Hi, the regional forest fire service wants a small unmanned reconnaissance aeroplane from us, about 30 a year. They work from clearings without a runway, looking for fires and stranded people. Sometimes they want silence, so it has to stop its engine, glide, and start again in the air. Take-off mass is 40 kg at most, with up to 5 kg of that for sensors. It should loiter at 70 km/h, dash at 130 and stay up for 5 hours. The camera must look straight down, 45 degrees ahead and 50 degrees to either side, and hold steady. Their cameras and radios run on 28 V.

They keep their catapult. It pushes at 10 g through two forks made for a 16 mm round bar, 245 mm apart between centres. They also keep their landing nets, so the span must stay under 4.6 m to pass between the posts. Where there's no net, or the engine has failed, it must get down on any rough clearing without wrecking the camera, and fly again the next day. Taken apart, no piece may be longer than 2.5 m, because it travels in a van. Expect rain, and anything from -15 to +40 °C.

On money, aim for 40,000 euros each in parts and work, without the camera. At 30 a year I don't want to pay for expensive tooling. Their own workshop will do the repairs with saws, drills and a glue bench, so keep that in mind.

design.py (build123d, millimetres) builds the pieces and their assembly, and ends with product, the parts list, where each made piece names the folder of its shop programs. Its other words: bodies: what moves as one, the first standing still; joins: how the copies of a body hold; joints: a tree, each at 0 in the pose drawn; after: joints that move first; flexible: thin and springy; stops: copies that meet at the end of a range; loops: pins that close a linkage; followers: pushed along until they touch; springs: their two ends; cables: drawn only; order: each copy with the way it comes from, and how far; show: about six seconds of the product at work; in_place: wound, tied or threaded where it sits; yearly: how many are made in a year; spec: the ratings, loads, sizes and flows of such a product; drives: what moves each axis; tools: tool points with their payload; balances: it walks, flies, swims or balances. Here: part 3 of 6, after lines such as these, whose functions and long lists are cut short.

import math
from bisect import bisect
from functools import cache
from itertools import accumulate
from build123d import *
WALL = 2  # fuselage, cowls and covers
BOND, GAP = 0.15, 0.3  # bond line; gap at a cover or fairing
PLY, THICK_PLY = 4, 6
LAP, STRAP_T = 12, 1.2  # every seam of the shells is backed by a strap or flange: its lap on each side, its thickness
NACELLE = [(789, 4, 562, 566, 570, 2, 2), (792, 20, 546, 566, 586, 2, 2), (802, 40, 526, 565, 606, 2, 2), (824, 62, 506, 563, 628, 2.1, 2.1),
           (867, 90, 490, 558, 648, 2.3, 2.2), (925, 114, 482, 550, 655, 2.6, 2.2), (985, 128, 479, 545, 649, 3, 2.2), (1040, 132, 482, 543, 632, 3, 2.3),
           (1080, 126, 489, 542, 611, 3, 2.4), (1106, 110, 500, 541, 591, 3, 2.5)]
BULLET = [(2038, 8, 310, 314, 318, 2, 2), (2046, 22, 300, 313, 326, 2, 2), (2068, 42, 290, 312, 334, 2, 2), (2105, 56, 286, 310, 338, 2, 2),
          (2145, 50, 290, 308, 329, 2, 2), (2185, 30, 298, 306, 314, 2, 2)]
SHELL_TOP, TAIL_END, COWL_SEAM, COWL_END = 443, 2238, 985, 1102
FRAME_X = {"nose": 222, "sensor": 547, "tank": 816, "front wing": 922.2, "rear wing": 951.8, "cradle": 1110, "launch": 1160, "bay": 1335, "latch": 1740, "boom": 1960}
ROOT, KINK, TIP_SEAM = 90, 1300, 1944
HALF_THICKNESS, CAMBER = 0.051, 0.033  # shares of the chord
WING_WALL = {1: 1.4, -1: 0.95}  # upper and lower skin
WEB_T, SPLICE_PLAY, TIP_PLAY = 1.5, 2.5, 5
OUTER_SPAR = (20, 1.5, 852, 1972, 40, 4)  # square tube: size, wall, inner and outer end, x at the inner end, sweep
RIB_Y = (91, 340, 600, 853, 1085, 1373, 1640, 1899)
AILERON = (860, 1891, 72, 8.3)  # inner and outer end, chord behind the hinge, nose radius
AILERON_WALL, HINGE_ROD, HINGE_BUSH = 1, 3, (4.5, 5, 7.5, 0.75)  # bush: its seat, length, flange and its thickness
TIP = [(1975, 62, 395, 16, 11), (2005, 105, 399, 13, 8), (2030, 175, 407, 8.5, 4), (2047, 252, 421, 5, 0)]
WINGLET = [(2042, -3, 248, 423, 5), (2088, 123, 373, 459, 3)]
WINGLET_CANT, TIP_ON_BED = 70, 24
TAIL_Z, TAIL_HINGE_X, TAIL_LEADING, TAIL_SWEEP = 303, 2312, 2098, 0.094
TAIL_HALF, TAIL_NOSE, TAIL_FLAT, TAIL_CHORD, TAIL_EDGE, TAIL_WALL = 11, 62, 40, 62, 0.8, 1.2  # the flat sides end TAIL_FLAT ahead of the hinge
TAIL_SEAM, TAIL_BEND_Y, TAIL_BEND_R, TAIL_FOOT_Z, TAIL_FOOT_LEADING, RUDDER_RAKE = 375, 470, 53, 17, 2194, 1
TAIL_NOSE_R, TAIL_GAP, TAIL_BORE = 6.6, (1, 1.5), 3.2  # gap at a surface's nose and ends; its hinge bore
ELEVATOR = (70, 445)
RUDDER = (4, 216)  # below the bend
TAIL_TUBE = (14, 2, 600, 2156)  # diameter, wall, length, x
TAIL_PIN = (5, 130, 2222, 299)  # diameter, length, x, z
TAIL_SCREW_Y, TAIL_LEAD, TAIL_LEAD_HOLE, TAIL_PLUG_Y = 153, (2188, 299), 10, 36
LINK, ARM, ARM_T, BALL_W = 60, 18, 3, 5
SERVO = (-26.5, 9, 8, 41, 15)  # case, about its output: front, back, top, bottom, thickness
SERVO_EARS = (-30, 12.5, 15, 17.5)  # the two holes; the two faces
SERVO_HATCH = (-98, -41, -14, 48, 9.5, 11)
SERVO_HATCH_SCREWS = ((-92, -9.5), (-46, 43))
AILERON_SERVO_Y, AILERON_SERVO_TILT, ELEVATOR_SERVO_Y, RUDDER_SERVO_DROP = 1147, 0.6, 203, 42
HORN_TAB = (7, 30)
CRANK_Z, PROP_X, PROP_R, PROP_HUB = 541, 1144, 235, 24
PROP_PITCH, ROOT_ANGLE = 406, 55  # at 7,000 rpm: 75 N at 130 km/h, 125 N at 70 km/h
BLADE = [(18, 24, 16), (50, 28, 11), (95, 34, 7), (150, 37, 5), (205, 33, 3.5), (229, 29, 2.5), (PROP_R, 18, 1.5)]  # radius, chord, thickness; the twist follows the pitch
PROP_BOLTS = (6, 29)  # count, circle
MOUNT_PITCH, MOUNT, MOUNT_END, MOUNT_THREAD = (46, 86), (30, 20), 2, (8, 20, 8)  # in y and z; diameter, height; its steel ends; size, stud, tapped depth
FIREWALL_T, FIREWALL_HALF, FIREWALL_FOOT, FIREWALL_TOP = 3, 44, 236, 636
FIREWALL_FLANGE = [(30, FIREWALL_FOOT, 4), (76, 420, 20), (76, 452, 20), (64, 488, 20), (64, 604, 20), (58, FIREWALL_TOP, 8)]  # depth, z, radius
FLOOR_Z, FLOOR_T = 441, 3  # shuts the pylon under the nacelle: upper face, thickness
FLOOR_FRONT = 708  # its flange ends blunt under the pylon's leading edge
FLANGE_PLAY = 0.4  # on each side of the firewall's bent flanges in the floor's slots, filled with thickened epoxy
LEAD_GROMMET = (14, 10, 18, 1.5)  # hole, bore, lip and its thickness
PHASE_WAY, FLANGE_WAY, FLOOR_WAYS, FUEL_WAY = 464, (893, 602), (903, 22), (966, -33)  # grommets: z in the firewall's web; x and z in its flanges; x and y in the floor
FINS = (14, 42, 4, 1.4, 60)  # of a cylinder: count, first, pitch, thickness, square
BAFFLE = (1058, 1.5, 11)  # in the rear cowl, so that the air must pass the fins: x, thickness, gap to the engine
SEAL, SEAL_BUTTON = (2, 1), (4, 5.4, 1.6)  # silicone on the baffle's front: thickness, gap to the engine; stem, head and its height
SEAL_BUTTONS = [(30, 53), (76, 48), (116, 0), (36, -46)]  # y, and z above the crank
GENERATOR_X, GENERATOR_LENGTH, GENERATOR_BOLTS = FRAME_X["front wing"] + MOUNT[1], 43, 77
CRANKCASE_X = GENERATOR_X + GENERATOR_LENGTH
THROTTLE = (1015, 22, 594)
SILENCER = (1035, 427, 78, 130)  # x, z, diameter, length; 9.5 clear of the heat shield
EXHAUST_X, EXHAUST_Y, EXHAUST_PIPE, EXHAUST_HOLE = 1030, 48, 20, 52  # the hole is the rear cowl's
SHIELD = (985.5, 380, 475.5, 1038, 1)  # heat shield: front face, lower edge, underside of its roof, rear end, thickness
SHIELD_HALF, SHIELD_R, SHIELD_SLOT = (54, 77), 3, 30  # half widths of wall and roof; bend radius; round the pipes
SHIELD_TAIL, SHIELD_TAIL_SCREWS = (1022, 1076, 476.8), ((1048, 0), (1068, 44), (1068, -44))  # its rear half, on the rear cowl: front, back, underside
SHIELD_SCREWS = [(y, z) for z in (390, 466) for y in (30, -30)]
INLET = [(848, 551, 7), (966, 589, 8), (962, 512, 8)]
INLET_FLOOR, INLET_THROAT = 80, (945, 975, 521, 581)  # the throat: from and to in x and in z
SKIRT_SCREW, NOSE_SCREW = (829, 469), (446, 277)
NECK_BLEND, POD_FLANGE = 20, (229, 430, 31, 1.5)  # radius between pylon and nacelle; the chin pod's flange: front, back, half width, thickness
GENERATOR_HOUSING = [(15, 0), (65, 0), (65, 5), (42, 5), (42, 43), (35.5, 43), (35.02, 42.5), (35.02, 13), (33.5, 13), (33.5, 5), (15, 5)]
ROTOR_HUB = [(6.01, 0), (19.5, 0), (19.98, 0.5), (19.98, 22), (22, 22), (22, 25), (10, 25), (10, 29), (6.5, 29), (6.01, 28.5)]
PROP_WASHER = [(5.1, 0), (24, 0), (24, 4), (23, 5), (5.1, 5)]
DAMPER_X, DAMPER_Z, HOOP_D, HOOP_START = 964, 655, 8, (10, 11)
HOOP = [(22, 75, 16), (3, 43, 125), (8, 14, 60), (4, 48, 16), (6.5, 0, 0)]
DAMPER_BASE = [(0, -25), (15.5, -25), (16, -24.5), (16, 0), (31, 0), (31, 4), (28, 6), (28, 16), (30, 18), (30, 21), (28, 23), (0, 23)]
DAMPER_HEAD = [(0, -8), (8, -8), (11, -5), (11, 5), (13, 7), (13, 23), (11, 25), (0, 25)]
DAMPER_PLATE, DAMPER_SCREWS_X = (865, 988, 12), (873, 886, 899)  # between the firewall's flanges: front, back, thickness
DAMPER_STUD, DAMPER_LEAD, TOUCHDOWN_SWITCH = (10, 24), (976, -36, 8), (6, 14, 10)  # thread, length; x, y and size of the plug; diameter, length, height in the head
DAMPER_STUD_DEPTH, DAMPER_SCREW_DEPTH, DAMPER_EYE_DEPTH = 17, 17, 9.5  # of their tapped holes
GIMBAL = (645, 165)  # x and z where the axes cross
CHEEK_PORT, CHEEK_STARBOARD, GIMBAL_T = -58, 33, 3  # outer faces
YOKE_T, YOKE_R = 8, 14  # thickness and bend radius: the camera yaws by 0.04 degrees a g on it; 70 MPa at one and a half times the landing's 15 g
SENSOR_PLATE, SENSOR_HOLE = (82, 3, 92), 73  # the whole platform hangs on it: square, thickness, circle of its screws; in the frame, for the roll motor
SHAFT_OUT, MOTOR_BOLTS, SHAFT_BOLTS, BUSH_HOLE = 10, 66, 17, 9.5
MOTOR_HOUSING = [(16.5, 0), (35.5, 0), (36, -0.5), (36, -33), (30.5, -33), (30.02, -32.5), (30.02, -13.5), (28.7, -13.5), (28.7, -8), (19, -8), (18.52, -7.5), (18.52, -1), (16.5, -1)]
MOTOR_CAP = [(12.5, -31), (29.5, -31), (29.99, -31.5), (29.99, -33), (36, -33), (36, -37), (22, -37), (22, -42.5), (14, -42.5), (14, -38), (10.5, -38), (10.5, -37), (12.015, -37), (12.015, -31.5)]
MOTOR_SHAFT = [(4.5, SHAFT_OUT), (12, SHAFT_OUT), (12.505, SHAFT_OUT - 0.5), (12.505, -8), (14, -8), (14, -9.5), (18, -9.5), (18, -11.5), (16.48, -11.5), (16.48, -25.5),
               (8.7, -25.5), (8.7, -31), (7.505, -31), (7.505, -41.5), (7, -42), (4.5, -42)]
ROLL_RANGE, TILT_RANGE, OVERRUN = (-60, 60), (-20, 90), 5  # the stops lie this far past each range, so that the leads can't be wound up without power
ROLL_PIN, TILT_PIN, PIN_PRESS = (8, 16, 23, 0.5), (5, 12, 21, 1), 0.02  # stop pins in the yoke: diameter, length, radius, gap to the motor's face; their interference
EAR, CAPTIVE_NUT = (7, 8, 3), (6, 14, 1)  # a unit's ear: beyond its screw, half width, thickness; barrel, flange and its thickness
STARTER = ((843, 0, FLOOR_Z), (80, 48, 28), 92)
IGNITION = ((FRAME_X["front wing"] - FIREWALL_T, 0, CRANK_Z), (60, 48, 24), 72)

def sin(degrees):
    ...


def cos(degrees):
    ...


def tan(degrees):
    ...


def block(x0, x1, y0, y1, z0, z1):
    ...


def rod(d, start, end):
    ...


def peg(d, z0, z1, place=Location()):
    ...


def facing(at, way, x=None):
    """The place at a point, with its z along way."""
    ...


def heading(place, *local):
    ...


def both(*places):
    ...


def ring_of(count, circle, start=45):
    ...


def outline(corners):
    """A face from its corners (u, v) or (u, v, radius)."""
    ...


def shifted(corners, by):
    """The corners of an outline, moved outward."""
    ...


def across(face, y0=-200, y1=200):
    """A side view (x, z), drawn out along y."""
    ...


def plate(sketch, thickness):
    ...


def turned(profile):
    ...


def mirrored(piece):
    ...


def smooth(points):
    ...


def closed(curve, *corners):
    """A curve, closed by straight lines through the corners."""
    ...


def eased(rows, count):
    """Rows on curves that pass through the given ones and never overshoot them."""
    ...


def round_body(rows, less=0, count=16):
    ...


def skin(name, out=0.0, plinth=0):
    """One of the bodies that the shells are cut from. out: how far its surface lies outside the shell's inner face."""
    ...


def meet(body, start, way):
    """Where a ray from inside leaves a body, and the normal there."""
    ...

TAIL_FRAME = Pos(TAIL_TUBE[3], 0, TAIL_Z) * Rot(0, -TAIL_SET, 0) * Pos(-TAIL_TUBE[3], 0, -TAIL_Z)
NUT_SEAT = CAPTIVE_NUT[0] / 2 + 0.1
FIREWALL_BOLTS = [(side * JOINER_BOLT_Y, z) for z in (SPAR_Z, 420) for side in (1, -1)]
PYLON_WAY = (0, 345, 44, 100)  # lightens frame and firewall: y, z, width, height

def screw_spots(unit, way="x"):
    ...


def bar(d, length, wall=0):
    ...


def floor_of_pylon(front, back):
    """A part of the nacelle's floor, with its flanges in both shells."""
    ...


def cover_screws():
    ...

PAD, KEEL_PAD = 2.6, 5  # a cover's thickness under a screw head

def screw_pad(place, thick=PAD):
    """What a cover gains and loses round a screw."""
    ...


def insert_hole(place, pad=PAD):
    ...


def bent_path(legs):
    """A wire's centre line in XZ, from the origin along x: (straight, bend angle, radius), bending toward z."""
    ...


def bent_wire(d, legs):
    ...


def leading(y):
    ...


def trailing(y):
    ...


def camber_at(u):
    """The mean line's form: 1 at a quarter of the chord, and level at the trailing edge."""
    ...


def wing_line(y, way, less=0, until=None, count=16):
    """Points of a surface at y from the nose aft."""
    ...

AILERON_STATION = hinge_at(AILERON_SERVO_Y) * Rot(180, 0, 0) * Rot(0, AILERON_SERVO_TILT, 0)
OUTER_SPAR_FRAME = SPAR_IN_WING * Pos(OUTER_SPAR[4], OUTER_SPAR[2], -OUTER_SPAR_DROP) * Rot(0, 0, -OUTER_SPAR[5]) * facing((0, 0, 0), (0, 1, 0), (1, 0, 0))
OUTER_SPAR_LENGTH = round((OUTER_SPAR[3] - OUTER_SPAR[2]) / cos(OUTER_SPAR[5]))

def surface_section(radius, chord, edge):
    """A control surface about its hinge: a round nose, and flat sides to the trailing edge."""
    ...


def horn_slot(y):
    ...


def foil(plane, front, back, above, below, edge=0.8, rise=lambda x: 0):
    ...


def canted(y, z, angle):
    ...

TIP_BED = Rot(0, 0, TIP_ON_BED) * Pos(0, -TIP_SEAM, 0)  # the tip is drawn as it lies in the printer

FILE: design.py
@cache
def make_starboard_wing_tip():
    y, chord = TIP_SEAM + BOND, trailing(TIP_SEAM) - leading(TIP_SEAM)
    rows = [(y, leading(y), trailing(y), chord * HALF_THICKNESS, chord * CAMBER), *TIP]
    mean = lambda front, back, camber: lambda x: camber * camber_at((x - front) / (back - front))
    hollow = [(y - 30, *rows[0][1:]), *rows[:3]]
    lip = [Vector(p.X, p.Z) for way in (1, -1) for p in wing_line(TIP_SEAM, way, WING_WALL[way] + BOND, leading(y) + 0.7 * chord)[5:][::-way]]
    socket = lambda more, end: OUTER_SPAR_FRAME * block(*[way * (OUTER_SPAR[0] / 2 + more) for way in (-1, 1)] * 2, OUTER_SPAR_LENGTH - 46, OUTER_SPAR_LENGTH + end)
    web, half = OUTER_SPAR_FRAME * block(-2, 2, -30, 30, OUTER_SPAR_LENGTH - 46, OUTER_SPAR_LENGTH + TIP_PLAY + 2), len(lip) // 2  # ties the socket to both skins
    with BuildPart() as tip:
        add(Solid.make_loft([foil(canted(at, 0, 0), front, back, high, high, 1.3, mean(front, back, camber)) for at, front, back, high, camber in rows]))
        add(Solid.make_loft([foil(canted(at, z, WINGLET_CANT), front, back, high, high, 0.6) for at, z, front, back, high in WINGLET]))
        spigot = Face(Wire([smooth(lip[:half]), Edge.make_line(lip[half - 1], lip[half]), smooth(lip[half:]), Edge.make_line(lip[-1], lip[0])]))
        add(Solid.extrude(Plane.XZ.offset(-y - 0.5) * spigot, (-20 * tan(OUTER_SPAR[5]), -20, 0)))
        add(Solid.make_loft([foil(canted(at, 0, 0), front + 16 + 0.2 * (at > y) * (at - y), back - 55, high - 3.8, high - 3.3, 2, mean(front, back, camber))
                             for at, front, back, high, camber in hollow], True).cut(socket(1.7, TIP_PLAY + 2), web), mode=Mode.SUBTRACT)
        add(socket(0.2, TIP_PLAY), mode=Mode.SUBTRACT)
    with BuildPart() as on_bed:
        add(TIP_BED * tip.part)
    return on_bed.part


def make_port_wing_tip():
    return mirrored(make_starboard_wing_tip())


# ---------------------------------------------------------------- servo stations

def make_servo_case():
    front, back, top, bottom, thick = SERVO
    with BuildPart() as case:
        add(block(front, back, top, bottom, -thick / 2, thick / 2))
        fillet(case.edges().filter_by(Axis.Y), 1.5)
        add(block(SERVO_EARS[0] - 3, SERVO_EARS[1] + 3, *SERVO_EARS[2:], -5, 5))
        add([rod(2.4, (x, 0, 0), (x, 30, 0)) for x in SERVO_EARS[:2]], mode=Mode.SUBTRACT)
        add(rod(6.06, (0, 0, 0), (0, top + 8, 0)), mode=Mode.SUBTRACT)
    return case.part


def make_servo_arm():
    """The servo's output shaft with its aluminium arm."""
    near = BALL_W / 2
    with BuildPart() as arm:
        add(across(outline([(-3.5, 0), (3.5, 0), (3.5, ARM), (-3.5, ARM)]), near, near + ARM_T))
        add([rod(10, (0, near, 0), (0, SERVO[2] - 0.1, 0)), rod(7, (0, near, ARM), (0, near + ARM_T, ARM)), rod(6, (0, near, 0), (0, SERVO[2] + 7.9, 0))])
        add(rod(3, (0, 0, ARM), (0, 9, ARM)), mode=Mode.SUBTRACT)
    return arm.part


def make_link_ball():
    with BuildPart() as ball:
        Sphere(3.2, rotation=(90, 0, 0))
        Box(8, BALL_W, 8, mode=Mode.INTERSECT)
        add(rod(3, (0, -4, 0), (0, 4, 0)), mode=Mode.SUBTRACT)
    return ball.part


LINK_LENGTH, LINK_THREAD = 19, 10


def make_ball_link():
    with BuildPart() as link:
        add([rod(8.6, (0, -1.7, 0), (0, 1.7, 0)), rod(4.8, (5, 0, 0), (LINK_LENGTH, 0, 0)), block(0, 6, -1.5, 1.5, -1.8, 1.8)])
        Sphere(3.24, rotation=(90, 0, 0), mode=Mode.SUBTRACT)
        add(rod(3, (LINK_LENGTH - LINK_THREAD - 1, 0, 0), (LINK_LENGTH, 0, 0)), mode=Mode.SUBTRACT)
    return link.part


PUSHROD = LINK - 2 * (LINK_LENGTH - LINK_THREAD)


def horn(radius, chord, edge, tilt=0):
    """A horn as (x, z) about the hinge; its tab reaches through the surface."""
    (front, back), pin = HORN_TAB, Vector(ARM * sin(tilt), ARM * cos(tilt))
    half = lambda x: radius - (radius - edge) * x / chord
    with BuildPart() as part:
        with BuildSketch():
            add(outline([(front, 0.3 - half(front)), (back, 0.3 - half(back)), (back, half(back) + 1, 1), (pin.X + 2, pin.Y + 4), (pin.X - 2, pin.Y - 4), (front, half(front) + 2, 1)]))
            with Locations(pin):
                Circle(4.6)
                Circle(1.5, mode=Mode.SUBTRACT)  # M3
        extrude(amount=ARM_T / 2, both=True)
    return part.part


def make_aileron_horn():
    return horn(AILERON[3], AILERON[2], 1.2, AILERON_SERVO_TILT)


def make_tail_horn():
    return horn(TAIL_NOSE_R, TAIL_CHORD, TAIL_EDGE)

@cache
def make_right_servo_hatch():
    """Carries the servo on two posts, and fairs its arm."""
    x0, x1, y0, y1, under, over = SERVO_HATCH
    hood = [(-96, 2, 8, 10, 12, 3, 3), (-88, 5.5, 0, 10, 20, 3, 3), (-76, 7.6, -5, 10, 25.4, 4, 4), (-55, 7.6, -5, 10, 25.4, 4, 4), (-24, 6.5, -4, 10, 24.4, 4, 4)]
    with BuildPart() as hatch:
        add(Pos(0, 1, 0) * round_body(hood, 0, 10) & block(-100, 0, -20, 20, over - 0.5, 40))
        with BuildSketch(Plane.XY.offset(under)):
            add(outline([(x0, y0, 2), (x1, y0, 2), (x1, y1, 2), (x0, y1, 2)]))
        extrude(amount=over - under)
        add(block(x1, 0, -20, 20, 0, over + 0.3), mode=Mode.SUBTRACT)
        add(Pos(0, 1, 0) * round_body([(-80, 7, -3, 10, 23, 4, 4), *hood[2:4], (-22, *hood[4][1:])], 1, 8), mode=Mode.SUBTRACT)
        for x in SERVO_EARS[:2]:
            add(block(x - LINK - 3.2, x - LINK + 3.2, SERVO_EARS[3], SERVO_EARS[3] + 9, -5, under + 0.5))
            add(rod(1.7, (x - LINK, 10, 0), (x - LINK, 30, 0)), mode=Mode.SUBTRACT)
        add([peg(2.4, under - 1, over + 1, Pos(x, y)) for x, y in SERVO_HATCH_SCREWS], mode=Mode.SUBTRACT)
    return hatch.part


def make_left_servo_hatch():
    return mirrored(make_right_servo_hatch())


def servo_pocket():
    """The room for a servo and its hatch, with the pilot holes for the hatch's screws and a way for the lead."""
    x0, x1, y0, y1, under, _ = SERVO_HATCH
    with BuildPart() as pocket:
        add(block(x0 + 3, x1 - 2.5, y0 + 2, y1 - 3, -8, under + 1))
        add([peg(7, -9, under, Pos(x, y)) for x, y in SERVO_HATCH_SCREWS], mode=Mode.SUBTRACT)
        add(block(x0 - 0.3, x1 + 0.3, y0 - 0.3, y1 + 0.3, under, under + 8))
        add([peg(1.7, under - 7, under + 1, Pos(x, y)) for x, y in SERVO_HATCH_SCREWS])
        add(rod(7, (x0 - 6, 36, 0), (x0 + 6, 36, 0)))
    return pocket.part


def servo_island(more=1.5):
    x0, x1, y0, y1, _, _ = SERVO_HATCH
    return block(x0 - more, x1 + more, y0 - more, y1 + more, -20, 20)


@cache
def make_starboard_servo_seat():
    """Bonded to the fifth rib; the aileron servo's hatch is screwed to it."""
    x0, x1, y0, y1, under, _ = SERVO_HATCH
    with BuildPart() as seat:
        add(block(x0, x1, y0, y1, -5, under))
        add(block(x0 + 5, x1 - 10, y1 - 1, y1 + 30, -5, 7))
        add([servo_pocket(), AILERON_STATION.inverse() * block(0, 400, 1000, RIB_Y[4] + PLY + 0.1, -50, 50)], mode=Mode.SUBTRACT)
    return seat.part


def make_port_servo_seat():
    return mirrored(make_starboard_servo_seat())


# ---------------------------------------------------------------- tail

TAIL_TIP_Y, TAIL_BEND_Z = TAIL_BEND_Y + TAIL_BEND_R, TAIL_Z - TAIL_BEND_R
ELEVATOR_HINGE = Pos(TAIL_HINGE_X, 0, TAIL_Z)
RUDDER_HINGE = facing((TAIL_HINGE_X, TAIL_TIP_Y, TAIL_BEND_Z), (0, -1, 0), (cos(RUDDER_RAKE), 0, sin(RUDDER_RAKE)))  # y runs up the hinge
ELEVATOR_STATION = ELEVATOR_HINGE * Pos(0, ELEVATOR_SERVO_Y, 0)
RUDDER_STATION = RUDDER_HINGE * Pos(0, -RUDDER_SERVO_DROP, 0)
RUDDER_ROD = (8, 234)  # its top above the bend, length
ELEVATOR_ROD = (20, 440)  # start, length
TAIL_DRAIN = (TAIL_FOOT_LEADING + 8, 4)  # through the foot of each tip, at its lowest place: x, diameter


def tail_section(plane, front, hinge=TAIL_HINGE_X, less=0, until=None):
    """A round nose, flat sides, and a wedge to the trailing edge. less and until give the room inside."""
    half, flat_end, back = TAIL_HALF - less, hinge - TAIL_FLAT, until or hinge + TAIL_CHORD
    edge = half - (TAIL_HALF - TAIL_EDGE) * (back - flat_end) / (TAIL_FLAT + TAIL_CHORD)
    length = min(TAIL_NOSE, flat_end - front - 50)
    at = lambda x, z: plane.from_local_coords((x, 0, z))
    nose = [at(front + length - (length - 4 * less) * sin(k * 15), half * cos(k * 15)) for k in range(13)]
    return closed(smooth(nose), at(flat_end, -half), at(back, -edge), at(back, edge), at(flat_end, half))


def tail_front(y):
    return TAIL_LEADING + TAIL_SWEEP * y


def tailplane(y0, y1, less=0, until=None):
    return Solid.make_loft([tail_section(canted(y, TAIL_Z, 0), tail_front(y), less=less, until=until) for y in (y0, y1)], True)


def tail_tip_body(start, less=0, until=None):
    front, foot = tail_front(TAIL_BEND_Y), TAIL_FOOT_Z + 10 * bool(less)
    bend = [tail_section(canted(TAIL_BEND_Y + TAIL_BEND_R * sin(a), TAIL_BEND_Z + TAIL_BEND_R * cos(a), -a), front + a / 20, less=less, until=until) for a in range(0, 91, 15)]
    rake = (TAIL_BEND_Z - foot) * tan(RUDDER_RAKE)
    low = tail_section(canted(TAIL_TIP_Y, foot, -90), front + 4.5 + (TAIL_FOOT_LEADING - front - 4.5) * (TAIL_BEND_Z - foot) / (TAIL_BEND_Z - TAIL_FOOT_Z), TAIL_HINGE_X + rake, less, until and until + rake)
    return tailplane(start, TAIL_BEND_Y, less, until).fuse(Solid.make_loft(bend), Solid.make_loft([bend[-1], low], True))


def cove(y0, y1):
    """The bay of a tail surface, about its hinge."""
    nose, end = TAIL_GAP
    return block(-4, 90, y0 - end, y1 + end, -20, 20).fuse(rod(2 * (TAIL_NOSE_R + nose), (0, y0 - end, 0), (0, y1 + end, 0)))


TAIL_ROOM = TAIL_HINGE_X - 10.5  # the hollow ends here, at the rear spar
TAIL_SCREW = Pos(TAIL_TUBE[3], TAIL_SCREW_Y, TAIL_Z + TAIL_TUBE[0] / 2 + 2.4)


@cache
def make_starboard_tailplane():
    (d, _, length, x), to_tail = TAIL_TUBE, TAIL_FRAME.inverse()
    with BuildPart() as panel:
        add(tailplane(GAP, TAIL_SEAM))
        add(to_tail * (round_body(BULLET, 0, 12) & block(2000, 2300, 1, 100, 200, 400)))
        saddle = [to_tail * (skin(name, WALL + 3 * GAP + 2) & block(1900, TAIL_END + 3, -100, 100, 280, 400)) for name in ("hull", "fin")]
        saddle.append(rod(TAIL_LEAD_HOLE + 3, (TAIL_LEAD[0], 0, TAIL_LEAD[1]), (TAIL_LEAD[0], 63, TAIL_LEAD[1])))  # seat of the plug
        keep = [rod(d + 4, (x, 0, TAIL_Z), (x, length / 2 + 3, TAIL_Z)), block(x - 1.5, x + 1.5, 0, length / 2 + 3, 270, 345), peg(11, -22, 4, TAIL_SCREW), *saddle, rod(9, (TAIL_PIN[2], 0, TAIL_PIN[3]), (TAIL_PIN[2], 68, TAIL_PIN[3])), ELEVATOR_STATION * servo_island()]
        end_rib = block(2100, 2320, TAIL_SEAM - 25.5, TAIL_SEAM - 22, 280, 330).cut(*(rod(10, (at, 300, TAIL_Z), (at, TAIL_SEAM, TAIL_Z)) for at in (x - 9, TAIL_LEAD[0])))
        keep += [block(x - 1.5, x + 1.5, length / 2, TAIL_SEAM - 25, 280, 330), block(x, TAIL_ROOM + 1, 62, 64, 280, 330), end_rib]
        add(tailplane(6, TAIL_SEAM + 1, TAIL_WALL, TAIL_ROOM).cut(*keep), mode=Mode.SUBTRACT)
        add([to_tail * (skin(name, WALL + 3 * GAP) & block(1900, TAIL_END + 2 * GAP, -100, 100, 282, 400)) for name in ("hull", "fin")], mode=Mode.SUBTRACT)
        add([ELEVATOR_HINGE * cove(*ELEVATOR), ELEVATOR_STATION * servo_pocket()], mode=Mode.SUBTRACT)
        add([rod(d + 0.3, (x, -1, TAIL_Z), (x, length / 2 + 8, TAIL_Z)), rod(TAIL_PIN[0] + 0.3, (TAIL_PIN[2], -1, TAIL_PIN[3]), (TAIL_PIN[2], 70, TAIL_PIN[3])),
             rod(TAIL_LEAD_HOLE, (TAIL_LEAD[0], 10, TAIL_LEAD[1]), (TAIL_LEAD[0], 72, TAIL_LEAD[1])), ELEVATOR_HINGE * rod(HINGE_ROD + 0.2, (0, -1, 0), (0, ELEVATOR[0], 0))], mode=Mode.SUBTRACT)
        add([peg(6.4, 0, 5, TAIL_SCREW), peg(3.4, -18, 1, TAIL_SCREW)], mode=Mode.SUBTRACT)
    return panel.part


def make_port_tailplane():
    return mirrored(make_starboard_tailplane())


@cache
def make_starboard_tail_tip():
    start, station = TAIL_SEAM + BOND, RUDDER_STATION
    lip = TAIL_WALL + BOND
    with BuildPart() as tip:
        add(tail_tip_body(start))
        add(tail_tip_body(start + 4, TAIL_WALL, TAIL_ROOM).cut(station * servo_island().mirror(Plane.XZ)), mode=Mode.SUBTRACT)
        corner = block(TAIL_ROOM - 5, 2400, ELEVATOR[1] + 18, 560, TAIL_BEND_Z + RUDDER_ROD[0] + 4, 330)
        add(tail_tip_body(start + 4, TAIL_WALL, TAIL_HINGE_X + 44) & corner, mode=Mode.SUBTRACT)
        spigot = lambda less, y, length: Solid.extrude(Face(tail_section(canted(y, TAIL_Z, 0), tail_front(start), less=less, until=TAIL_ROOM - less)), (0, -length, 0))
        add(spigot(lip, start + 1, 21))
        add(spigot(lip + TAIL_WALL, start + 6, 30), mode=Mode.SUBTRACT)
        add([ELEVATOR_HINGE * cove(*ELEVATOR), RUDDER_HINGE * cove(-RUDDER[1], -RUDDER[0]), station * servo_pocket().mirror(Plane.XZ)], mode=Mode.SUBTRACT)
        add([ELEVATOR_HINGE * rod(HINGE_ROD + 0.2, (0, ELEVATOR[1], 0), (0, sum(ELEVATOR_ROD) + 1, 0)), RUDDER_HINGE * rod(HINGE_ROD + 0.2, (0, RUDDER_ROD[0] + 1, 0), (0, -260, 0))], mode=Mode.SUBTRACT)
        add(across(outline([(2230, 10), (2230, TAIL_FOOT_Z - 0.5), (2400, TAIL_FOOT_Z + 4), (2400, 10)]), 500, 550), mode=Mode.SUBTRACT)  # the foot rises aft
        add(station * peg(20, TAIL_HALF - 0.4, 15, Pos(-88, 26)), mode=Mode.SUBTRACT)  # seat of the round inspection patch
        add(peg(TAIL_DRAIN[1], -1, 12, Pos(TAIL_DRAIN[0], TAIL_TIP_Y, TAIL_FOOT_Z)), mode=Mode.SUBTRACT)
    return tip.part


def make_port_tail_tip():
    return mirrored(make_starboard_tail_tip())


def tail_surface(y0, y1, horn_y):
    with BuildPart() as surface:
        add(across(surface_section(TAIL_NOSE_R, TAIL_CHORD, TAIL_EDGE), y0, y1))
        room = across(surface_section(TAIL_NOSE_R - 1, TAIL_CHORD - 14, 1.1), y0 + 8, y1 - 8)
        add(room.cut(block(HORN_TAB[0] - 4, 70, horn_y - 4, horn_y + 4, -10, 10)), mode=Mode.SUBTRACT)
        add([rod(TAIL_BORE, (0, y0 - 1, 0), (0, y1 + 1, 0)), horn_slot(horn_y)], mode=Mode.SUBTRACT)
        add([rod(5, (10, y, 0), (10, y + 10, 0)) for y in (y0 - 1, y1 - 9)], mode=Mode.SUBTRACT)  # for the powder, and as drains
    return surface.part


HORN_Y = BALL_W / 2 + ARM_T / 2


def make_elevator():
    return tail_surface(*ELEVATOR, ELEVATOR_SERVO_Y + HORN_Y)


def make_rudder():
    return tail_surface(-RUDDER[1], -RUDDER[0], -RUDDER_SERVO_DROP - HORN_Y)


def make_elevator_rod():
    return bar(HINGE_ROD, ELEVATOR_ROD[1])


def make_rudder_rod():
    return bar(HINGE_ROD, RUDDER_ROD[1])


def make_tail_tube():
    d, wall, length, _ = TAIL_TUBE
    with BuildPart() as tube:
        add(bar(d, length, wall))
        add([rod(3, (0, -d, z), (0, d, z)) for z in (length / 2 - TAIL_SCREW_Y, length / 2 + TAIL_SCREW_Y)], mode=Mode.SUBTRACT)  # M3
    return tube.part


def make_tail_pin():
    return bar(*TAIL_PIN[:2])


# ---------------------------------------------------------------- power plant

def on_crank(x):
    """On the crank's axis: z aft, x to starboard, y up."""
    return facing((x, 0, CRANK_Z), (1, 0, 0), (0, 1, 0))


MOUNTS = [(i * MOUNT_PITCH[0] / 2, j * MOUNT_PITCH[1] / 2) for i in (1, -1) for j in (1, -1)]
GENERATOR_LEAD = (0, -25, 11)  # the three phase cores are potted in it with silicone: y, z, diameter
STATOR_AT, HUB_AT, DRIVER_AT = GENERATOR_X + 13, GENERATOR_X + 11, PROP_X - PROP_HUB / 2
KEY = (4, 7.8)  # parallel key to DIN 6885 on the 12 mm stub: width, depth of the keyway from the axis
CYLINDER_X = {1: 1037, -1: 1023}
EXHAUST_FLANGE = CRANK_Z - 34
THROTTLE_FRAME = Pos(*THROTTLE)
IGNITION_HOLES = [(0, CRANK_Z + way * IGNITION[2] / 2) for way in (1, -1)]
THROTTLE_SHUT = -40  # the servo arm's angle from upright
DAMPER_PLATE_Z = DAMPER_Z + DAMPER_BASE[0][1] - DAMPER_PLATE[2]  # its underside lies on the firewall's web
DAMPER_SCREWS = both(*(facing((x, FIREWALL_HALF, DAMPER_PLATE_Z + DAMPER_PLATE[2] / 2), (0, 1, 0)) for x in DAMPER_SCREWS_X))
FIREWALL_GROMMETS = [facing((FRAME_X["front wing"], 0, PHASE_WAY), (1, 0, 0)), *both(facing((FLANGE_WAY[0], FIREWALL_HALF, FLANGE_WAY[1]), (0, 1, 0)))]
FLOOR_GROMMETS = [Pos(*at, FLOOR_Z) for at in (FLOOR_WAYS, (FLOOR_WAYS[0], -FLOOR_WAYS[1]), FUEL_WAY)]


def firewall_web():
    """As (y, z), between the bends."""
    half, low = FIREWALL_HALF - FIREWALL_T - BEND_R, FIREWALL_FOOT
    with BuildSketch() as web:
        add(outline([(-half, low), (half, low), (half, DAMPER_PLATE_Z), (-half, DAMPER_PLATE_Z)]))
        with Locations(*FIREWALL_BOLTS):
            Circle(3.2, mode=Mode.SUBTRACT)
        with Locations(*IGNITION_HOLES):
            Circle(2.2, mode=Mode.SUBTRACT)
        with Locations(PYLON_WAY[:2]):
            SlotOverall(PYLON_WAY[3], PYLON_WAY[2], rotation=90, mode=Mode.SUBTRACT)
        with Locations((0, PHASE_WAY)):
            Circle(LEAD_GROMMET[0] / 2, mode=Mode.SUBTRACT)
    return web.face()


def firewall_flange():
    """As (distance ahead of the web's back, z), from the end of the bend."""
    start = FIREWALL_T + BEND_R
    return [(start, FIREWALL_FOOT), *FIREWALL_FLANGE, (start + 2, FIREWALL_TOP, 4), (start + 2, DAMPER_PLATE_Z), (start, DAMPER_PLATE_Z)]


def make_firewall():
    """A channel, open to the front. It stands on the wing joiner's bolts, and carries the engine and the landing damper."""
    back, out, low = FRAME_X["front wing"], FIREWALL_T + BEND_R, FIREWALL_FOOT
    flange = outline([(back - u, *rest) for u, *rest in firewall_flange()])
    with BuildPart() as wall:
        extrude(Plane.YZ.offset(back) * firewall_web(), FIREWALL_T, dir=(-1, 0, 0))
        for side in (1, -1):
            add(bend_quarter((back - out, side * (FIREWALL_HALF - out), (low + DAMPER_PLATE_Z) / 2), (1, 0, 0), (0, 0, side), DAMPER_PLATE_Z - low, BEND_R, FIREWALL_T))
            add(across(flange, *sorted((side * FIREWALL_HALF, side * (FIREWALL_HALF - FIREWALL_T)))))
        add([*(on_crank(back) * peg(8.5, -FIREWALL_T, 0, Pos(*at)) for at in MOUNTS), *(peg(6.2, -FIREWALL_T, 0, place) for place in DAMPER_SCREWS)], mode=Mode.SUBTRACT)
        add([peg(LEAD_GROMMET[0], -FIREWALL_T, 0, place) for place in FIREWALL_GROMMETS[1:]], mode=Mode.SUBTRACT)
    return wall.part


def make_mount_stud():
    return turned([(0, -MOUNT_THREAD[1]), (MOUNT_THREAD[0] / 2, -MOUNT_THREAD[1]), (MOUNT_THREAD[0] / 2, 0), (MOUNT[0] / 2, 0), (MOUNT[0] / 2, MOUNT_END), (0, MOUNT_END)])


def make_mount_nut():
    (d, high), (size, _, depth) = MOUNT, MOUNT_THREAD
    with BuildPart() as nut:
        add([peg(d, high - MOUNT_END, high), peg(size + 4, high - depth - 1, high)])
        add(peg(size, high - depth, high), mode=Mode.SUBTRACT)
    return nut.part


def make_engine_mount():
    """The rubber between the two steel ends."""
    with BuildPart() as mount:
        add(peg(MOUNT[0], MOUNT_END, MOUNT[1] - MOUNT_END))
        add(peg(MOUNT_THREAD[0] + 4, MOUNT[1] - MOUNT_THREAD[2] - 1, MOUNT[1]), mode=Mode.SUBTRACT)
    return mount.part


def make_lead_grommet():
    """For a wall of 3 mm under z = 0."""
    hole, bore, lip, thick = LEAD_GROMMET
    side = [(bore / 2 + 0.8, thick), (lip / 2, thick), (lip / 2, 0), (hole / 2, 0), (hole / 2, -FLOOR_T), (hole / 2 + 0.8, -FLOOR_T), (hole / 2 - 0.3, -FLOOR_T - thick), (bore / 2 + 0.8, -FLOOR_T - thick)]
    return turned([*side, (bore / 2, -FLOOR_T), (bore / 2, 0)])


def make_generator_housing():
    with BuildPart() as housing:
        add(turned(GENERATOR_HOUSING))
        add([peg(8.5, 0, 5, Pos(*at)) for at in MOUNTS], mode=Mode.SUBTRACT)
        add([peg(4.3, 0, 43, Pos(*at)) for at in ring_of(4, GENERATOR_BOLTS, 0)], mode=Mode.SUBTRACT)
        add(peg(GENERATOR_LEAD[2], 0, 5, Pos(*GENERATOR_LEAD[:2])), mode=Mode.SUBTRACT)
    return housing.part


def make_rotor_hub():
    with BuildPart() as hub:
        add(turned(ROTOR_HUB))
        add(block(0, KEY[1], -KEY[0] / 2, KEY[0] / 2, -1, 30), mode=Mode.SUBTRACT)
    return hub.part


def stator(outside, bore, stack, winding):
    """A frameless motor's stack with its 18 coils."""
    with BuildPart() as part:
        add(turned([(bore / 2, 0), (bore / 2 + 1.3, 0), (bore / 2 + 1.3, -winding), (outside / 2 - 2, -winding), (outside / 2 - 2, 0), (outside / 2 - 0.3, 0), (outside / 2, 0.3), (outside / 2, stack - 0.3),
                    (outside / 2 - 0.3, stack), (outside / 2 - 2, stack), (outside / 2 - 2, stack + winding), (bore / 2 + 1.3, stack + winding), (bore / 2 + 1.3, stack), (bore / 2, stack)]))
        with Locations((0, 0, -winding), (0, 0, stack + winding)):
            with PolarLocations((outside + bore) / 4, 18):
                Box(outside - bore, 1, 1.5 * winding, mode=Mode.SUBTRACT)
    return part.part


def ring(inside, outside, z0, z1, edge=0):
    with BuildPart() as part:
        add(turned([(inside / 2, z0), (outside / 2, z0), (outside / 2, z1), (inside / 2, z1)]))
        if edge:
            chamfer(part.edges().filter_by(GeomType.CIRCLE), edge)
    return part.part


def make_generator_stator():
    return stator(70, 51, 18, 5)


def make_generator_rotor():
    return ring(40, 49.8, -2, 20, 0.4)


def make_engine():
    """Crankcase, two finned cylinders, and throttle body with air filter; the inside is the engine maker's."""
    z, (throttle_x, _, throttle_z), (count, first, pitch, thick, square) = CRANK_Z, THROTTLE, FINS
    with BuildPart() as engine:
        add(on_crank(CRANKCASE_X) * turned([(10, -2), (35, -2), (35, 0), (42, 0), (42, 9), (35, 9), (35, 85), (22, 105), (19, 128.6), (10, 128.6)]))
        for side, x in CYLINDER_X.items():
            add([rod(46, (x, side * 20, z), (x, side * 98, z)), rod(16, (x, side * 98, z), (x, side * 113, z))])
            with BuildSketch(*(Plane.XZ.offset(-side * (first + pitch * k)) for k in range(count))):
                with Locations((x, z)):
                    RectangleRounded(square, square, 12)
            extrude(amount=thick / 2, both=True)
            add(peg(22, EXHAUST_FLANGE, z - 15, Pos(EXHAUST_X, side * EXHAUST_Y)))
        add([peg(30, z + 25, throttle_z + 12, Pos(throttle_x, 0)), peg(36, throttle_z + 12, throttle_z + 26, Pos(throttle_x, 0)), rod(12, (throttle_x, 0, throttle_z), (throttle_x, 20, throttle_z))])
        add([peg(22, z + 40, throttle_z + 12, Pos(throttle_x, 0)), rod(6.06, (throttle_x, -12, throttle_z), (throttle_x, 21, throttle_z))], mode=Mode.SUBTRACT)
        add(THROTTLE_FRAME * block(SERVO_EARS[0] - 3, SERVO_EARS[1] + 3, 8, SERVO_EARS[2], -16, -10))  # the throttle servo's bracket
        add(THROTTLE_FRAME * block(-8, 8, -4, SERVO_EARS[2], -34, -12))
        for x in SERVO_EARS[:2]:
            add(THROTTLE_FRAME * block(x - 3, x + 3, 8, SERVO_EARS[2], -12, 5))
            add(THROTTLE_FRAME * rod(2, (x, 0, 0), (x, 20, 0)), mode=Mode.SUBTRACT)
        add([on_crank(CRANKCASE_X) * peg(20.1, -3, 130), *[on_crank(CRANKCASE_X) * peg(4, 0, 9, Pos(*at)) for at in ring_of(4, GENERATOR_BOLTS, 0)]], mode=Mode.SUBTRACT)
    return engine.part


def make_silencer():
    x, z, d, length = SILENCER
    with BuildPart() as silencer:
        add([rod(d, (x, -length / 2, z), (x, length / 2, z)), rod(13, (x + 24, -length / 2 + 5, z), (x + 24, -length / 2 - 14, z))])
        add([peg(EXHAUST_PIPE, z + 20, EXHAUST_FLANGE, Pos(EXHAUST_X, side * EXHAUST_Y)) for side in (1, -1)])
        add(rod(9, (x + 24, -length / 2, z), (x + 24, -length / 2 - 15, z)), mode=Mode.SUBTRACT)
    return silencer.part


def make_heat_shield():
    """Stands between the silencer and the deck panel and cowl, with air on both sides."""
    x, _, roof, _, thick = SHIELD
    with BuildPart() as shield:
        extrude(Plane.YZ.offset(x) * shield_wall(), thick, dir=(1, 0, 0))
        add(bend_quarter((x + SHIELD_R + thick, 0, roof - SHIELD_R), (-1, 0, 0), (0, 1, 0), 2 * SHIELD_HALF[0], SHIELD_R, thick))
        extrude(Pos(0, 0, roof) * outline(shield_roof()), thick)
    return shield.part


def shield_roof():
    """Its corners in plan, from the end of the bend; the exhaust pipes slide into its two slots."""
    (x, _, _, end, thick), (wall, roof), slot = SHIELD, SHIELD_HALF, SHIELD_SLOT / 2
    start, bottom = x + SHIELD_R + thick, EXHAUST_X - slot
    side = [(start, wall), (start + 2, wall), (start + 2, roof, 5), (end, roof, 5), (end, EXHAUST_Y + slot, 3), (bottom, EXHAUST_Y + slot, slot - 1), (bottom, EXHAUST_Y - slot, slot - 1), (end, EXHAUST_Y - slot, 3)]
    return side + [(u, -y, *rest) for u, y, *rest in side[::-1]]


def make_shield_tail():
    """Comes on with the rear cowl and laps the shield's roof, so that only a ring of 5 mm stays open round each pipe."""
    (front, back, _), half, slot = SHIELD_TAIL, SHIELD_HALF[1], SHIELD_SLOT / 2
    side = [(back, half, 8), (front, half, 3), (front, EXHAUST_Y + slot, 3), (EXHAUST_X + slot, EXHAUST_Y + slot, slot - 1), (EXHAUST_X + slot, EXHAUST_Y - slot, slot - 1), (front, EXHAUST_Y - slot, 3)]
    with BuildPart() as tail:
        with BuildSketch():
            add(outline(side + [(u, -y, r) for u, y, r in side[::-1]]))
            with Locations(*SHIELD_TAIL_SCREWS):
                Circle(1.6, mode=Mode.SUBTRACT)
        extrude(amount=SHIELD[4])
    return tail.part


def shield_wall():
    (_, low, roof, _, _), half = SHIELD, SHIELD_HALF[0]
    with BuildSketch() as wall:
        add(outline([(half, low, 5), (half, roof - SHIELD_R), (-half, roof - SHIELD_R), (-half, low, 5)]))
        with Locations(*SHIELD_SCREWS):
            Circle(1.6, mode=Mode.SUBTRACT)
    return wall.face()


def make_crankshaft():
    """About the generator stub's shoulder, with the key and the propeller's driver."""
    driver = DRIVER_AT - HUB_AT - 29
    with BuildPart() as crank:
        add(turned([(0, -27), (6, -27), (6, 0), (10, 0), (10, driver - 17.9), (25, driver - 17.9), (25, driver), (5, driver), (5, driver + 28), (0, driver + 28)]))
        add(block(0, KEY[1] - 0.2, -KEY[0] / 2 + 0.01, KEY[0] / 2 - 0.01, -24, -4))
        add([peg(6, -27, -10), *[peg(5, driver - 14, driver, Pos(*at)) for at in ring_of(*PROP_BOLTS, 0)]], mode=Mode.SUBTRACT)
    return crank.part


def make_throttle_spindle():
    """With its butterfly and the fork that the servo's arm lies in; z along that arm."""
    near = BALL_W / 2
    with BuildPart() as spindle:
        add([rod(6, (0, -THROTTLE[1] - 11, 0), (0, 0, 0)), block(-6, 6, -1.9, near - 0.1, -5, 15)])
        add([block(way * 4.8 - 1.25, way * 4.8 + 1.25, 0, near + ARM_T, 9, 15) for way in (1, -1)])
        add(Pos(0, -THROTTLE[1], 0) * Rot(0, -THROTTLE_SHUT, 0) * peg(21, -0.5, 0.5))
    return spindle.part


def make_propeller():
    station = lambda r, angle: Plane((0, r, 0), x_dir=(cos(angle), 0, sin(angle)), z_dir=(-sin(angle), 0, cos(angle)))
    twist = lambda r: min(ROOT_ANGLE, math.degrees(math.atan(PROP_PITCH / (2 * math.pi * r))))
    sections = [foil(station(r, twist(r)), -chord / 2, chord / 2, thick * 0.4, thick * 0.6, 0.4) for r, chord, thick in eased(BLADE, 12)]
    with BuildPart() as propeller:
        Cylinder(27, PROP_HUB)
        with PolarLocations(0, 3):
            add(Solid.make_loft(sections))
        add([peg(54, PROP_HUB / 2, 30), peg(54, -30, -PROP_HUB / 2), peg(10.05, -20, 20), *[peg(5.3, -20, 20, Pos(*at)) for at in ring_of(*PROP_BOLTS, 0)]], mode=Mode.SUBTRACT)
    return propeller.part


def make_propeller_washer():
    with BuildPart() as washer:
        add(turned(PROP_WASHER))
        add([peg(5.5, 0, 5, Pos(*at)) for at in ring_of(*PROP_BOLTS, 0)], mode=Mode.SUBTRACT)
    return washer.part


@cache
def nacelle_shell():
    """Both cowls in one, with the pylon's neck."""
    inner_rows = [(x + 2.2 * (x < 830), half - WALL, keel + WALL, mid, crown - WALL, *fullness) for x, half, keel, mid, crown, *fullness in NACELLE[1:]]
    outer, inner = round_body(NACELLE, 0, 24), round_body(inner_rows, 0, 22)
    neck = lambda out, low, back: skin("pylon", out) & block(600, back, -150, 150, low, 600)
    with BuildPart() as blended:
        add(outer)
        add(neck(WALL, SHELL_TOP + GAP, COWL_SEAM + 5))
        fillet([e for e in blended.edges(Select.NEW) if e.length > 150 and e.center().Z < 520 and abs(e.center().Y) > 20 and e.center().X < COWL_SEAM], NECK_BLEND)
    return outer, inner, blended.part, inner.fuse(neck(0, SHELL_TOP - 5, COWL_SEAM + 10))


def make_front_cowl():
    _, hollow, outer, inner = nacelle_shell()
    with BuildPart() as cowl:
        add(outer)
        add(inner, mode=Mode.SUBTRACT)
        for way in (1, -1):  # flush air inlets
            side = lambda y0, y1: sorted((way * y0, way * y1))
            add(across(outline(shifted(INLET, WALL)), *side(INLET_FLOOR - WALL, 150)) & round_body(NACELLE, WALL / 2, 20))
            add([across(outline(INLET), *side(INLET_FLOOR, 150)), block(*INLET_THROAT[:2], *side(INLET_FLOOR, 150), *INLET_THROAT[2:]) & hollow], mode=Mode.SUBTRACT)
        add(peg(56, -11, -0.5, DAMPER_FRAME))  # collar; the damper's stem passes it freely
        add([block(COWL_SEAM, 1200, -200, 200, 400, 700), peg(64, -0.5, 9, DAMPER_FRAME)], mode=Mode.SUBTRACT)
        add([peg(2 * DAMPER_BASE[3][0] + 3, -20, 0, DAMPER_FRAME), peg(DAMPER_LEAD[2] + 1.5, 620, 670, Pos(*DAMPER_LEAD[:2]))], mode=Mode.SUBTRACT)
        for pad, holes in map(screw_pad, both(cover_screws()["skirt"], *cover_screws()["cowl"])):
            add(pad)
            add(holes, mode=Mode.SUBTRACT)
    return cowl.part


def engine_window(gap, port_height=FINS[4]):
    """As (y, z) about the crank: round the crankcase and both cylinders."""
    count, first, pitch, _, square = FINS
    reach = first + count * pitch + gap
    with BuildSketch() as window:
        Circle(35 + gap)
        for side, height in ((1, square), (-1, port_height)):
            with Locations((side * reach / 2, 0)):
                RectangleRounded(reach, height + 2 * gap, min(gap + 3, 12))
    return window.sketch


def seal_buttons():
    return [on_crank(BAFFLE[0]) * Pos(side * y, z) for y, z in SEAL_BUTTONS for side in (1, -1)]


def make_baffle_seal():
    """Shuts the gap in which the engine moves. It passes round the starboard cylinder's fins, and wraps behind the port one's."""
    side = [(34, 62), (84, 53), (106, 40), (123, 8), (123, -8), (108, -35), (80, -47), (40, -52)]
    with BuildPart() as seal:
        with BuildSketch():
            add(outline([(y, z, 10) for y, z in side] + [(-y, z, 10) for y, z in side[::-1]]))
            add(engine_window(SEAL[1], FINS[4] / 2), mode=Mode.SUBTRACT)
            with Locations(*[(side * y, z) for y, z in SEAL_BUTTONS for side in (1, -1)]):
                Circle(SEAL_BUTTON[0] / 2, mode=Mode.SUBTRACT)
        extrude(amount=SEAL[0])
    return seal.part


def make_rear_cowl():
    outer, inner, _, _ = nacelle_shell()
    front, in_wall, (x, thick, gap), (stem, head, high) = COWL_SEAM + 2 * GAP, round_body(NACELLE, WALL / 2, 20), BAFFLE, SEAL_BUTTON
    with BuildPart() as cowl:
        add(outer & block(front, COWL_END, -200, 200, 400, 700))
        add(inner, mode=Mode.SUBTRACT)
        for place in both(*cover_screws()["cowl"]):  # tabs that reach under the front cowl
            place = facing(place.position, heading(place, 0, 0, 1), (1, 0, 0))
            add(place * block(-6, 20, -5, 5, -PAD - 8, -PAD - 1.5))
            add(peg(9, -PAD - 2, -PAD, place))
            add(place * block(front - place.position.X + 1, 22, -5, 5, -PAD - 7, 8) & in_wall)
            add(insert_hole(place), mode=Mode.SUBTRACT)
        add((in_wall & block(x, x + thick, -200, 200, 400, 700)) - on_crank(x - 1) * plate(engine_window(gap), thick + 2))
        add([place * turned([(0, 1), (stem / 2, 1), (stem / 2, -SEAL[0]), (head / 2, -SEAL[0]), (stem / 2 - 0.4, -SEAL[0] - high), (0, -SEAL[0] - high)]) for place in seal_buttons()])
        with BuildSketch(Plane.XY.offset(460)):  # for the exhaust pipes
            with GridLocations(0, 2 * EXHAUST_Y, 1, 2):
                with Locations((EXHAUST_X, 0)):
                    Circle(EXHAUST_HOLE / 2)
                    Rectangle(60, SHIELD_SLOT, align=(Align.MAX, Align.CENTER))
        extrude(amount=45, mode=Mode.SUBTRACT)
        # A skirt round those holes stands on the heat shield's roof
        half, roof, start = SHIELD_HALF[1], SHIELD_TAIL[2] + SHIELD[4], SHIELD[0] + 8
        inside = [block(start + thick, x, thick - half, half - thick, 470, 510), block(start, x, -EXHAUST_Y - SHIELD_SLOT / 2, EXHAUST_Y + SHIELD_SLOT / 2, 470, 510)]
        add(block(start, x + thick, -half, half, roof + GAP, 500).cut(*inside, in_wall))
        for at in SHIELD_TAIL_SCREWS:
            add(peg(7, roof, meet(in_wall, (*at, CRANK_Z), (0, 0, -1))[0].Z + 2, Pos(*at)))
            add(peg(2.2, roof, roof + 7, Pos(*at)), mode=Mode.SUBTRACT)
    return cowl.part

def make_cowl_bridge():
    """The nacelle's floor ahead of the firewall. It ties the firewall's flanges to both shells, carries the starter controller and takes the front cowl's two lower screws."""
    (x, z), low, back = SKIRT_SCREW, FLOOR_Z - FLOOR_T - LAP, FRAME_X["front wing"] - FIREWALL_T - BOND
    front, inner = FRAME_X["front wing"] - max(depth for depth, *_ in FIREWALL_FLANGE) - GAP, FIREWALL_HALF - FIREWALL_T - FLANGE_PLAY
    with BuildPart() as bridge:
        add(floor_of_pylon(FLOOR_FRONT, back))
        add([peg(2 * EAR[1], FLOOR_Z - PLY, FLOOR_Z, Pos(*at)) for at in screw_spots(STARTER)])
        for way in (1, -1):
            side = lambda y0, y1: sorted((way * y0, way * y1))
            add([skin("pylon", -BOND) & block(front - 6, back, *side(inner - STRAP_T, 80), low, FLOOR_Z), block(x - 5, x + 5, *side(28, 35), FLOOR_Z - 1, z)])
            add([block(front, back, *side(inner, FIREWALL_HALF + FLANGE_PLAY), low, FLOOR_Z), block(back - BEND_R - 1, back, *side(inner - BEND_R, inner), low, FLOOR_Z)], mode=Mode.SUBTRACT)
        add([*(peg(2 * NUT_SEAT, low, FLOOR_Z, Pos(*at)) for at in screw_spots(STARTER)), *(peg(LEAD_GROMMET[0], -FLOOR_T, 0, place) for place in FLOOR_GROMMETS[:2])], mode=Mode.SUBTRACT)
        for place in both(cover_screws()["skirt"]):
            add(peg(9, -14, -PAD, place))
            add(insert_hole(place), mode=Mode.SUBTRACT)
    return bridge.part


HOOP_END = bent_path(HOOP) @ 1 + Vector(HOOP_START[0], 0, HOOP_START[1])
DAMPER_FRAME = Pos(DAMPER_X, 0, DAMPER_Z)
DAMPER_TOP = DAMPER_FRAME * Pos(0, 0, HOOP_END.Z)
SWITCH_FRAME = facing((0, -DAMPER_HEAD[4][0], TOUCHDOWN_SWITCH[2]), (0, -1, 0))  # in the head
DAMPER_PLUG = Pos(*DAMPER_LEAD[:2], DAMPER_PLATE_Z + DAMPER_PLATE[2])


def make_damper_hoop():
    return bent_wire(HOOP_D, HOOP)


def make_damper_base():
    thread, foot = DAMPER_STUD[0], DAMPER_BASE[0][1]
    with BuildPart() as base:
        add(turned(DAMPER_BASE))
        add([Rot(0, 0, 90 * k) * rod(HOOP_D + 0.1, (HOOP_START[0] - 0.3, 0, HOOP_START[1]), (40, 0, HOOP_START[1])) for k in range(4)], mode=Mode.SUBTRACT)
        add(peg(thread, foot, foot + DAMPER_STUD_DEPTH), mode=Mode.SUBTRACT)  # M10
    return base.part


def make_damper_head():
    """About the height of the hoops' upper ends."""
    (d, length, _), top = TOUCHDOWN_SWITCH, DAMPER_HEAD[-1][1]
    with BuildPart() as head:
        add(turned(DAMPER_HEAD))
        add([rod(HOOP_D + 0.1, (-20, 0, 0), (20, 0, 0)), rod(HOOP_D + 0.1, (0, -20, 0), (0, 20, 0))], mode=Mode.SUBTRACT)
        add([peg(d + 0.1, 2 - length, 1, SWITCH_FRAME), peg(4, top - DAMPER_EYE_DEPTH, top)], mode=Mode.SUBTRACT)  # M4
    return head.part


def make_screw_eye():
    with BuildPart() as eye:
        add([peg(4, -7, 0), peg(3.4, 0, 1.5), Pos(0, 0, 7.6) * Rot(90, 0, 0) * Solid.make_torus(5.75, 1.75)])
    return eye.part


def damper_plate_sketch():
    (front, back, _), half, web = DAMPER_PLATE, FIREWALL_HALF - FIREWALL_T - 0.05, FRAME_X["front wing"]
    with BuildSketch() as sketch:
        add(outline([(front, -half), (web + 6, -half), (web + 20, -half - 3), (back, -half - 3, 8), (back, -8, 8), (back - 6, 20, 12), (web + 8, half), (front, half)]))
        with Locations(screw_spots(STARTER)[1]):  # a driver reaches the starter controller's rear screw through it
            SlotOverall(36, 18, rotation=90, mode=Mode.SUBTRACT)
    return sketch.sketch


def make_damper_plate():
    """Leads the damper's 6 kN and its drag into the firewall, at 280 MPa."""
    thick, plug = DAMPER_PLATE[2], DAMPER_LEAD[2]
    with BuildPart() as part:
        extrude(Pos(0, 0, DAMPER_PLATE_Z) * damper_plate_sketch(), thick, dir=(0, 0, 1))
        add([peg(DAMPER_STUD[0], 0, thick, Pos(DAMPER_X, 0, DAMPER_PLATE_Z)), peg(plug + 0.1, -thick, 0, DAMPER_PLUG)], mode=Mode.SUBTRACT)  # M10
        add([peg(6, -FIREWALL_T - DAMPER_SCREW_DEPTH, 0, place) for place in DAMPER_SCREWS], mode=Mode.SUBTRACT)  # M6
    return part.part


def make_damper_socket():
    with BuildPart() as socket:
        add(peg(DAMPER_LEAD[2], -DAMPER_PLATE[2], 0))
        add(peg(5.6, -8, 0), mode=Mode.SUBTRACT)
    return socket.part


def make_damper_plug():
    r = DAMPER_LEAD[2] / 2
    return turned([(0, -7), (2.4, -7), (2.75, -6.5), (2.75, 0), (r, 0), (r, 20), (2.2, 26), (0, 26)])


# ---------------------------------------------------------------- sensor platform

ROLL_FRAME = facing((FRAME_X["sensor"] + PLY, 0, GIMBAL[1]), (1, 0, 0), (0, 1, 0))  # a motor's origin is on its mounting face, z toward what it turns
TILT_FRAME = facing((GIMBAL[0], CHEEK_STARBOARD, GIMBAL[1]), (0, -1, 0), (1, 0, 0))
MOTORS = (ROLL_FRAME, TILT_FRAME)
YOKE_X, CRADLE_Y = ROLL_FRAME.position.X + SHAFT_OUT, CHEEK_STARBOARD - SHAFT_OUT
BEND_R, BEND_K = 3, 0.38
BEND_RUN = math.pi / 2 * (BEND_R + BEND_K * GIMBAL_T)
READER_SCREWS, MOTOR_LEAD = ring_of(2, 36, 0), (0, 26)
YOKE_HALF, YOKE_END, GUARD_END = 22, -44, -24  # half the height of the front plate; y where it and the guard's foot end
WAVE_WASHER_HIGH = 1
GUARD_SCREWS = [ROLL_FRAME * Pos((YOKE_END + GUARD_END) / 2, z, SHAFT_OUT + YOKE_T + GIMBAL_T) for z in (12, -12)]
SENSOR_SCREWS = [ROLL_FRAME * Pos(*at, SENSOR_PLATE[1]) for at in ring_of(4, SENSOR_PLATE[2])]
ROLL_PIN_AT = ROLL_FRAME * Pos(-ROLL_PIN[2], 0, ROLL_PIN[3])
TILT_PIN_AT = TILT_FRAME * Rot(0, 0, -sum(TILT_RANGE) / 2) * Pos(0, -TILT_PIN[2], TILT_PIN[3])
STOP_PINS = ((ROLL_PIN_AT, ROLL_PIN), (TILT_PIN_AT, TILT_PIN))


def make_sensor_plate():
    """With its four screws out, the platform draws aft until the roll motor is free of the frame, and drops out of the belly."""
    (side, thick, circle), (pin, _, radius, _) = SENSOR_PLATE, ROLL_PIN
    with BuildPart() as part:
        with BuildSketch():
            RectangleRounded(side, side, 8)
            Circle(14, mode=Mode.SUBTRACT)
            for d, size in ((MOTOR_BOLTS, 3.4), (circle, 4.3)):
                with Locations(*ring_of(4, d)):
                    Circle(size / 2, mode=Mode.SUBTRACT)
            SlotArc(Edge.make_three_point_arc(*((-radius * cos(a), -radius * sin(a)) for a in (ROLL_RANGE[0] - OVERRUN, 0, ROLL_RANGE[1] + OVERRUN))), pin + 1.2, mode=Mode.SUBTRACT)  # for the roll stop's pin
        extrude(amount=thick)
    return part.part


def make_motor_housing():
    with BuildPart() as housing:
        add(turned(MOTOR_HOUSING))
        add([peg(3.2, -33, 0, Pos(*at)) for at in ring_of(4, MOTOR_BOLTS)], mode=Mode.SUBTRACT)
    return housing.part


def make_motor_cap():
    with BuildPart() as cap:
        add(turned(MOTOR_CAP))
        add([peg(3.2, -37, -33, Pos(*at)) for at in ring_of(4, MOTOR_BOLTS)], mode=Mode.SUBTRACT)
        add([peg(2.5, -42.5, -31, Pos(*at)) for at in READER_SCREWS] + [peg(5, -37, -31, Pos(*MOTOR_LEAD))], mode=Mode.SUBTRACT)  # M2.5; the motor's lead
    return cap.part


def make_motor_shaft():
    with BuildPart() as shaft:
        add(turned(MOTOR_SHAFT))
        add([peg(3, SHAFT_OUT - 9, SHAFT_OUT, Pos(*at)) for at in ring_of(4, SHAFT_BOLTS)], mode=Mode.SUBTRACT)  # M3
    return shaft.part


def make_torque_stator():
    return stator(60, 43, 10, 4.5)


def make_torque_rotor():
    return ring(33, 41.8, -2, 12, 0.4)


def make_encoder_reader():
    with BuildPart() as reader:
        add([ring(12, 44, -44.1, -42.5), block(-6, 6, -20, -12, -48, -44)])
        add([peg(2.7, -45, -42, Pos(*at)) for at in READER_SCREWS], mode=Mode.SUBTRACT)
    return reader.part


def port_cheek():
    """As (x, z) about the tilt axis, with the two lugs that it is set down on."""
    start = YOKE_X + YOKE_T + GIMBAL_T + BEND_R - GIMBAL[0]
    with BuildSketch() as cheek:
        add(outline([(start, YOKE_HALF), (start, -YOKE_HALF), (start + 2, -YOKE_HALF - 0.1), (start + 2, -48, 2), (-52, -60), (-50, -71, 4), (-38, -71, 4), (-34, -59), (32, -57), (33, -63, 2), (52, -63, 2), (53, -57),
                     (80, -57, 3), (80, YOKE_HALF, 10)]))
        Circle(13, mode=Mode.SUBTRACT)
        with Locations((-44, -64)):
            Circle(2, mode=Mode.SUBTRACT)
    return cheek.sketch


def starboard_cheek():
    start = YOKE_X + YOKE_T + YOKE_R - GIMBAL[0]
    with BuildSketch() as cheek:
        add(outline([(start, YOKE_HALF), (start, -YOKE_HALF), (start + 10, -YOKE_HALF), (-25, -36, 10), (36, -36, 18), (36, 36, 18), (-25, 36, 10), (start + 10, YOKE_HALF)]))
        Circle(14, mode=Mode.SUBTRACT)
    return cheek.sketch


def bend_quarter(at, x, z, length, radius=BEND_R, thick=GIMBAL_T):
    """A right-angle bend about the line through at along z, from the direction x onward."""
    with BuildPart() as bend:
        with BuildSketch(Plane(at, x_dir=x, z_dir=z)):
            Circle(radius + thick)
            Circle(radius, mode=Mode.SUBTRACT)
            Rectangle(2 * (radius + thick), 2 * (radius + thick), align=Align.MIN, mode=Mode.INTERSECT)
        extrude(amount=length / 2, both=True)
    return bend.part


def shaft_holes(place, thick=GIMBAL_T):
    """A way for the leads, and four countersunk holes for the screws into a motor's shaft."""
    sink = Solid.make_cone(1.5, 3.36, 1.86, Plane((0, 0, SHAFT_OUT + thick - 1.86)))
    return [peg(BUSH_HOLE, 0, 20, place), *[place * Pos(*at) * shape for at in ring_of(4, SHAFT_BOLTS) for shape in (peg(3.4, 0, 20), sink)]]


def make_roll_yoke():
    x, z, out = GIMBAL[0], GIMBAL[1], YOKE_T + YOKE_R
    with BuildPart() as yoke:
        add(block(YOKE_X, YOKE_X + YOKE_T, YOKE_END, CHEEK_STARBOARD - out, z - YOKE_HALF, z + YOKE_HALF))
        add(bend_quarter((YOKE_X + out, CHEEK_STARBOARD - out, z), (0, 1, 0), (0, 0, 1), 2 * YOKE_HALF, YOKE_R, YOKE_T))
        add(across((Pos(x, z) * starboard_cheek()).face(), CHEEK_STARBOARD - YOKE_T, CHEEK_STARBOARD))
        add(shaft_holes(ROLL_FRAME, YOKE_T), mode=Mode.SUBTRACT)
        add([peg(3, -1, YOKE_T + 1, TILT_FRAME * Pos(*at)) for at in ring_of(4, MOTOR_BOLTS)] + [peg(3, -GIMBAL_T - YOKE_T, 0, place) for place in GUARD_SCREWS], mode=Mode.SUBTRACT)  # M3
        add([peg(d - PIN_PRESS, -2, length + 2, place) for place, (d, length, _, _) in STOP_PINS], mode=Mode.SUBTRACT)
    return yoke.part
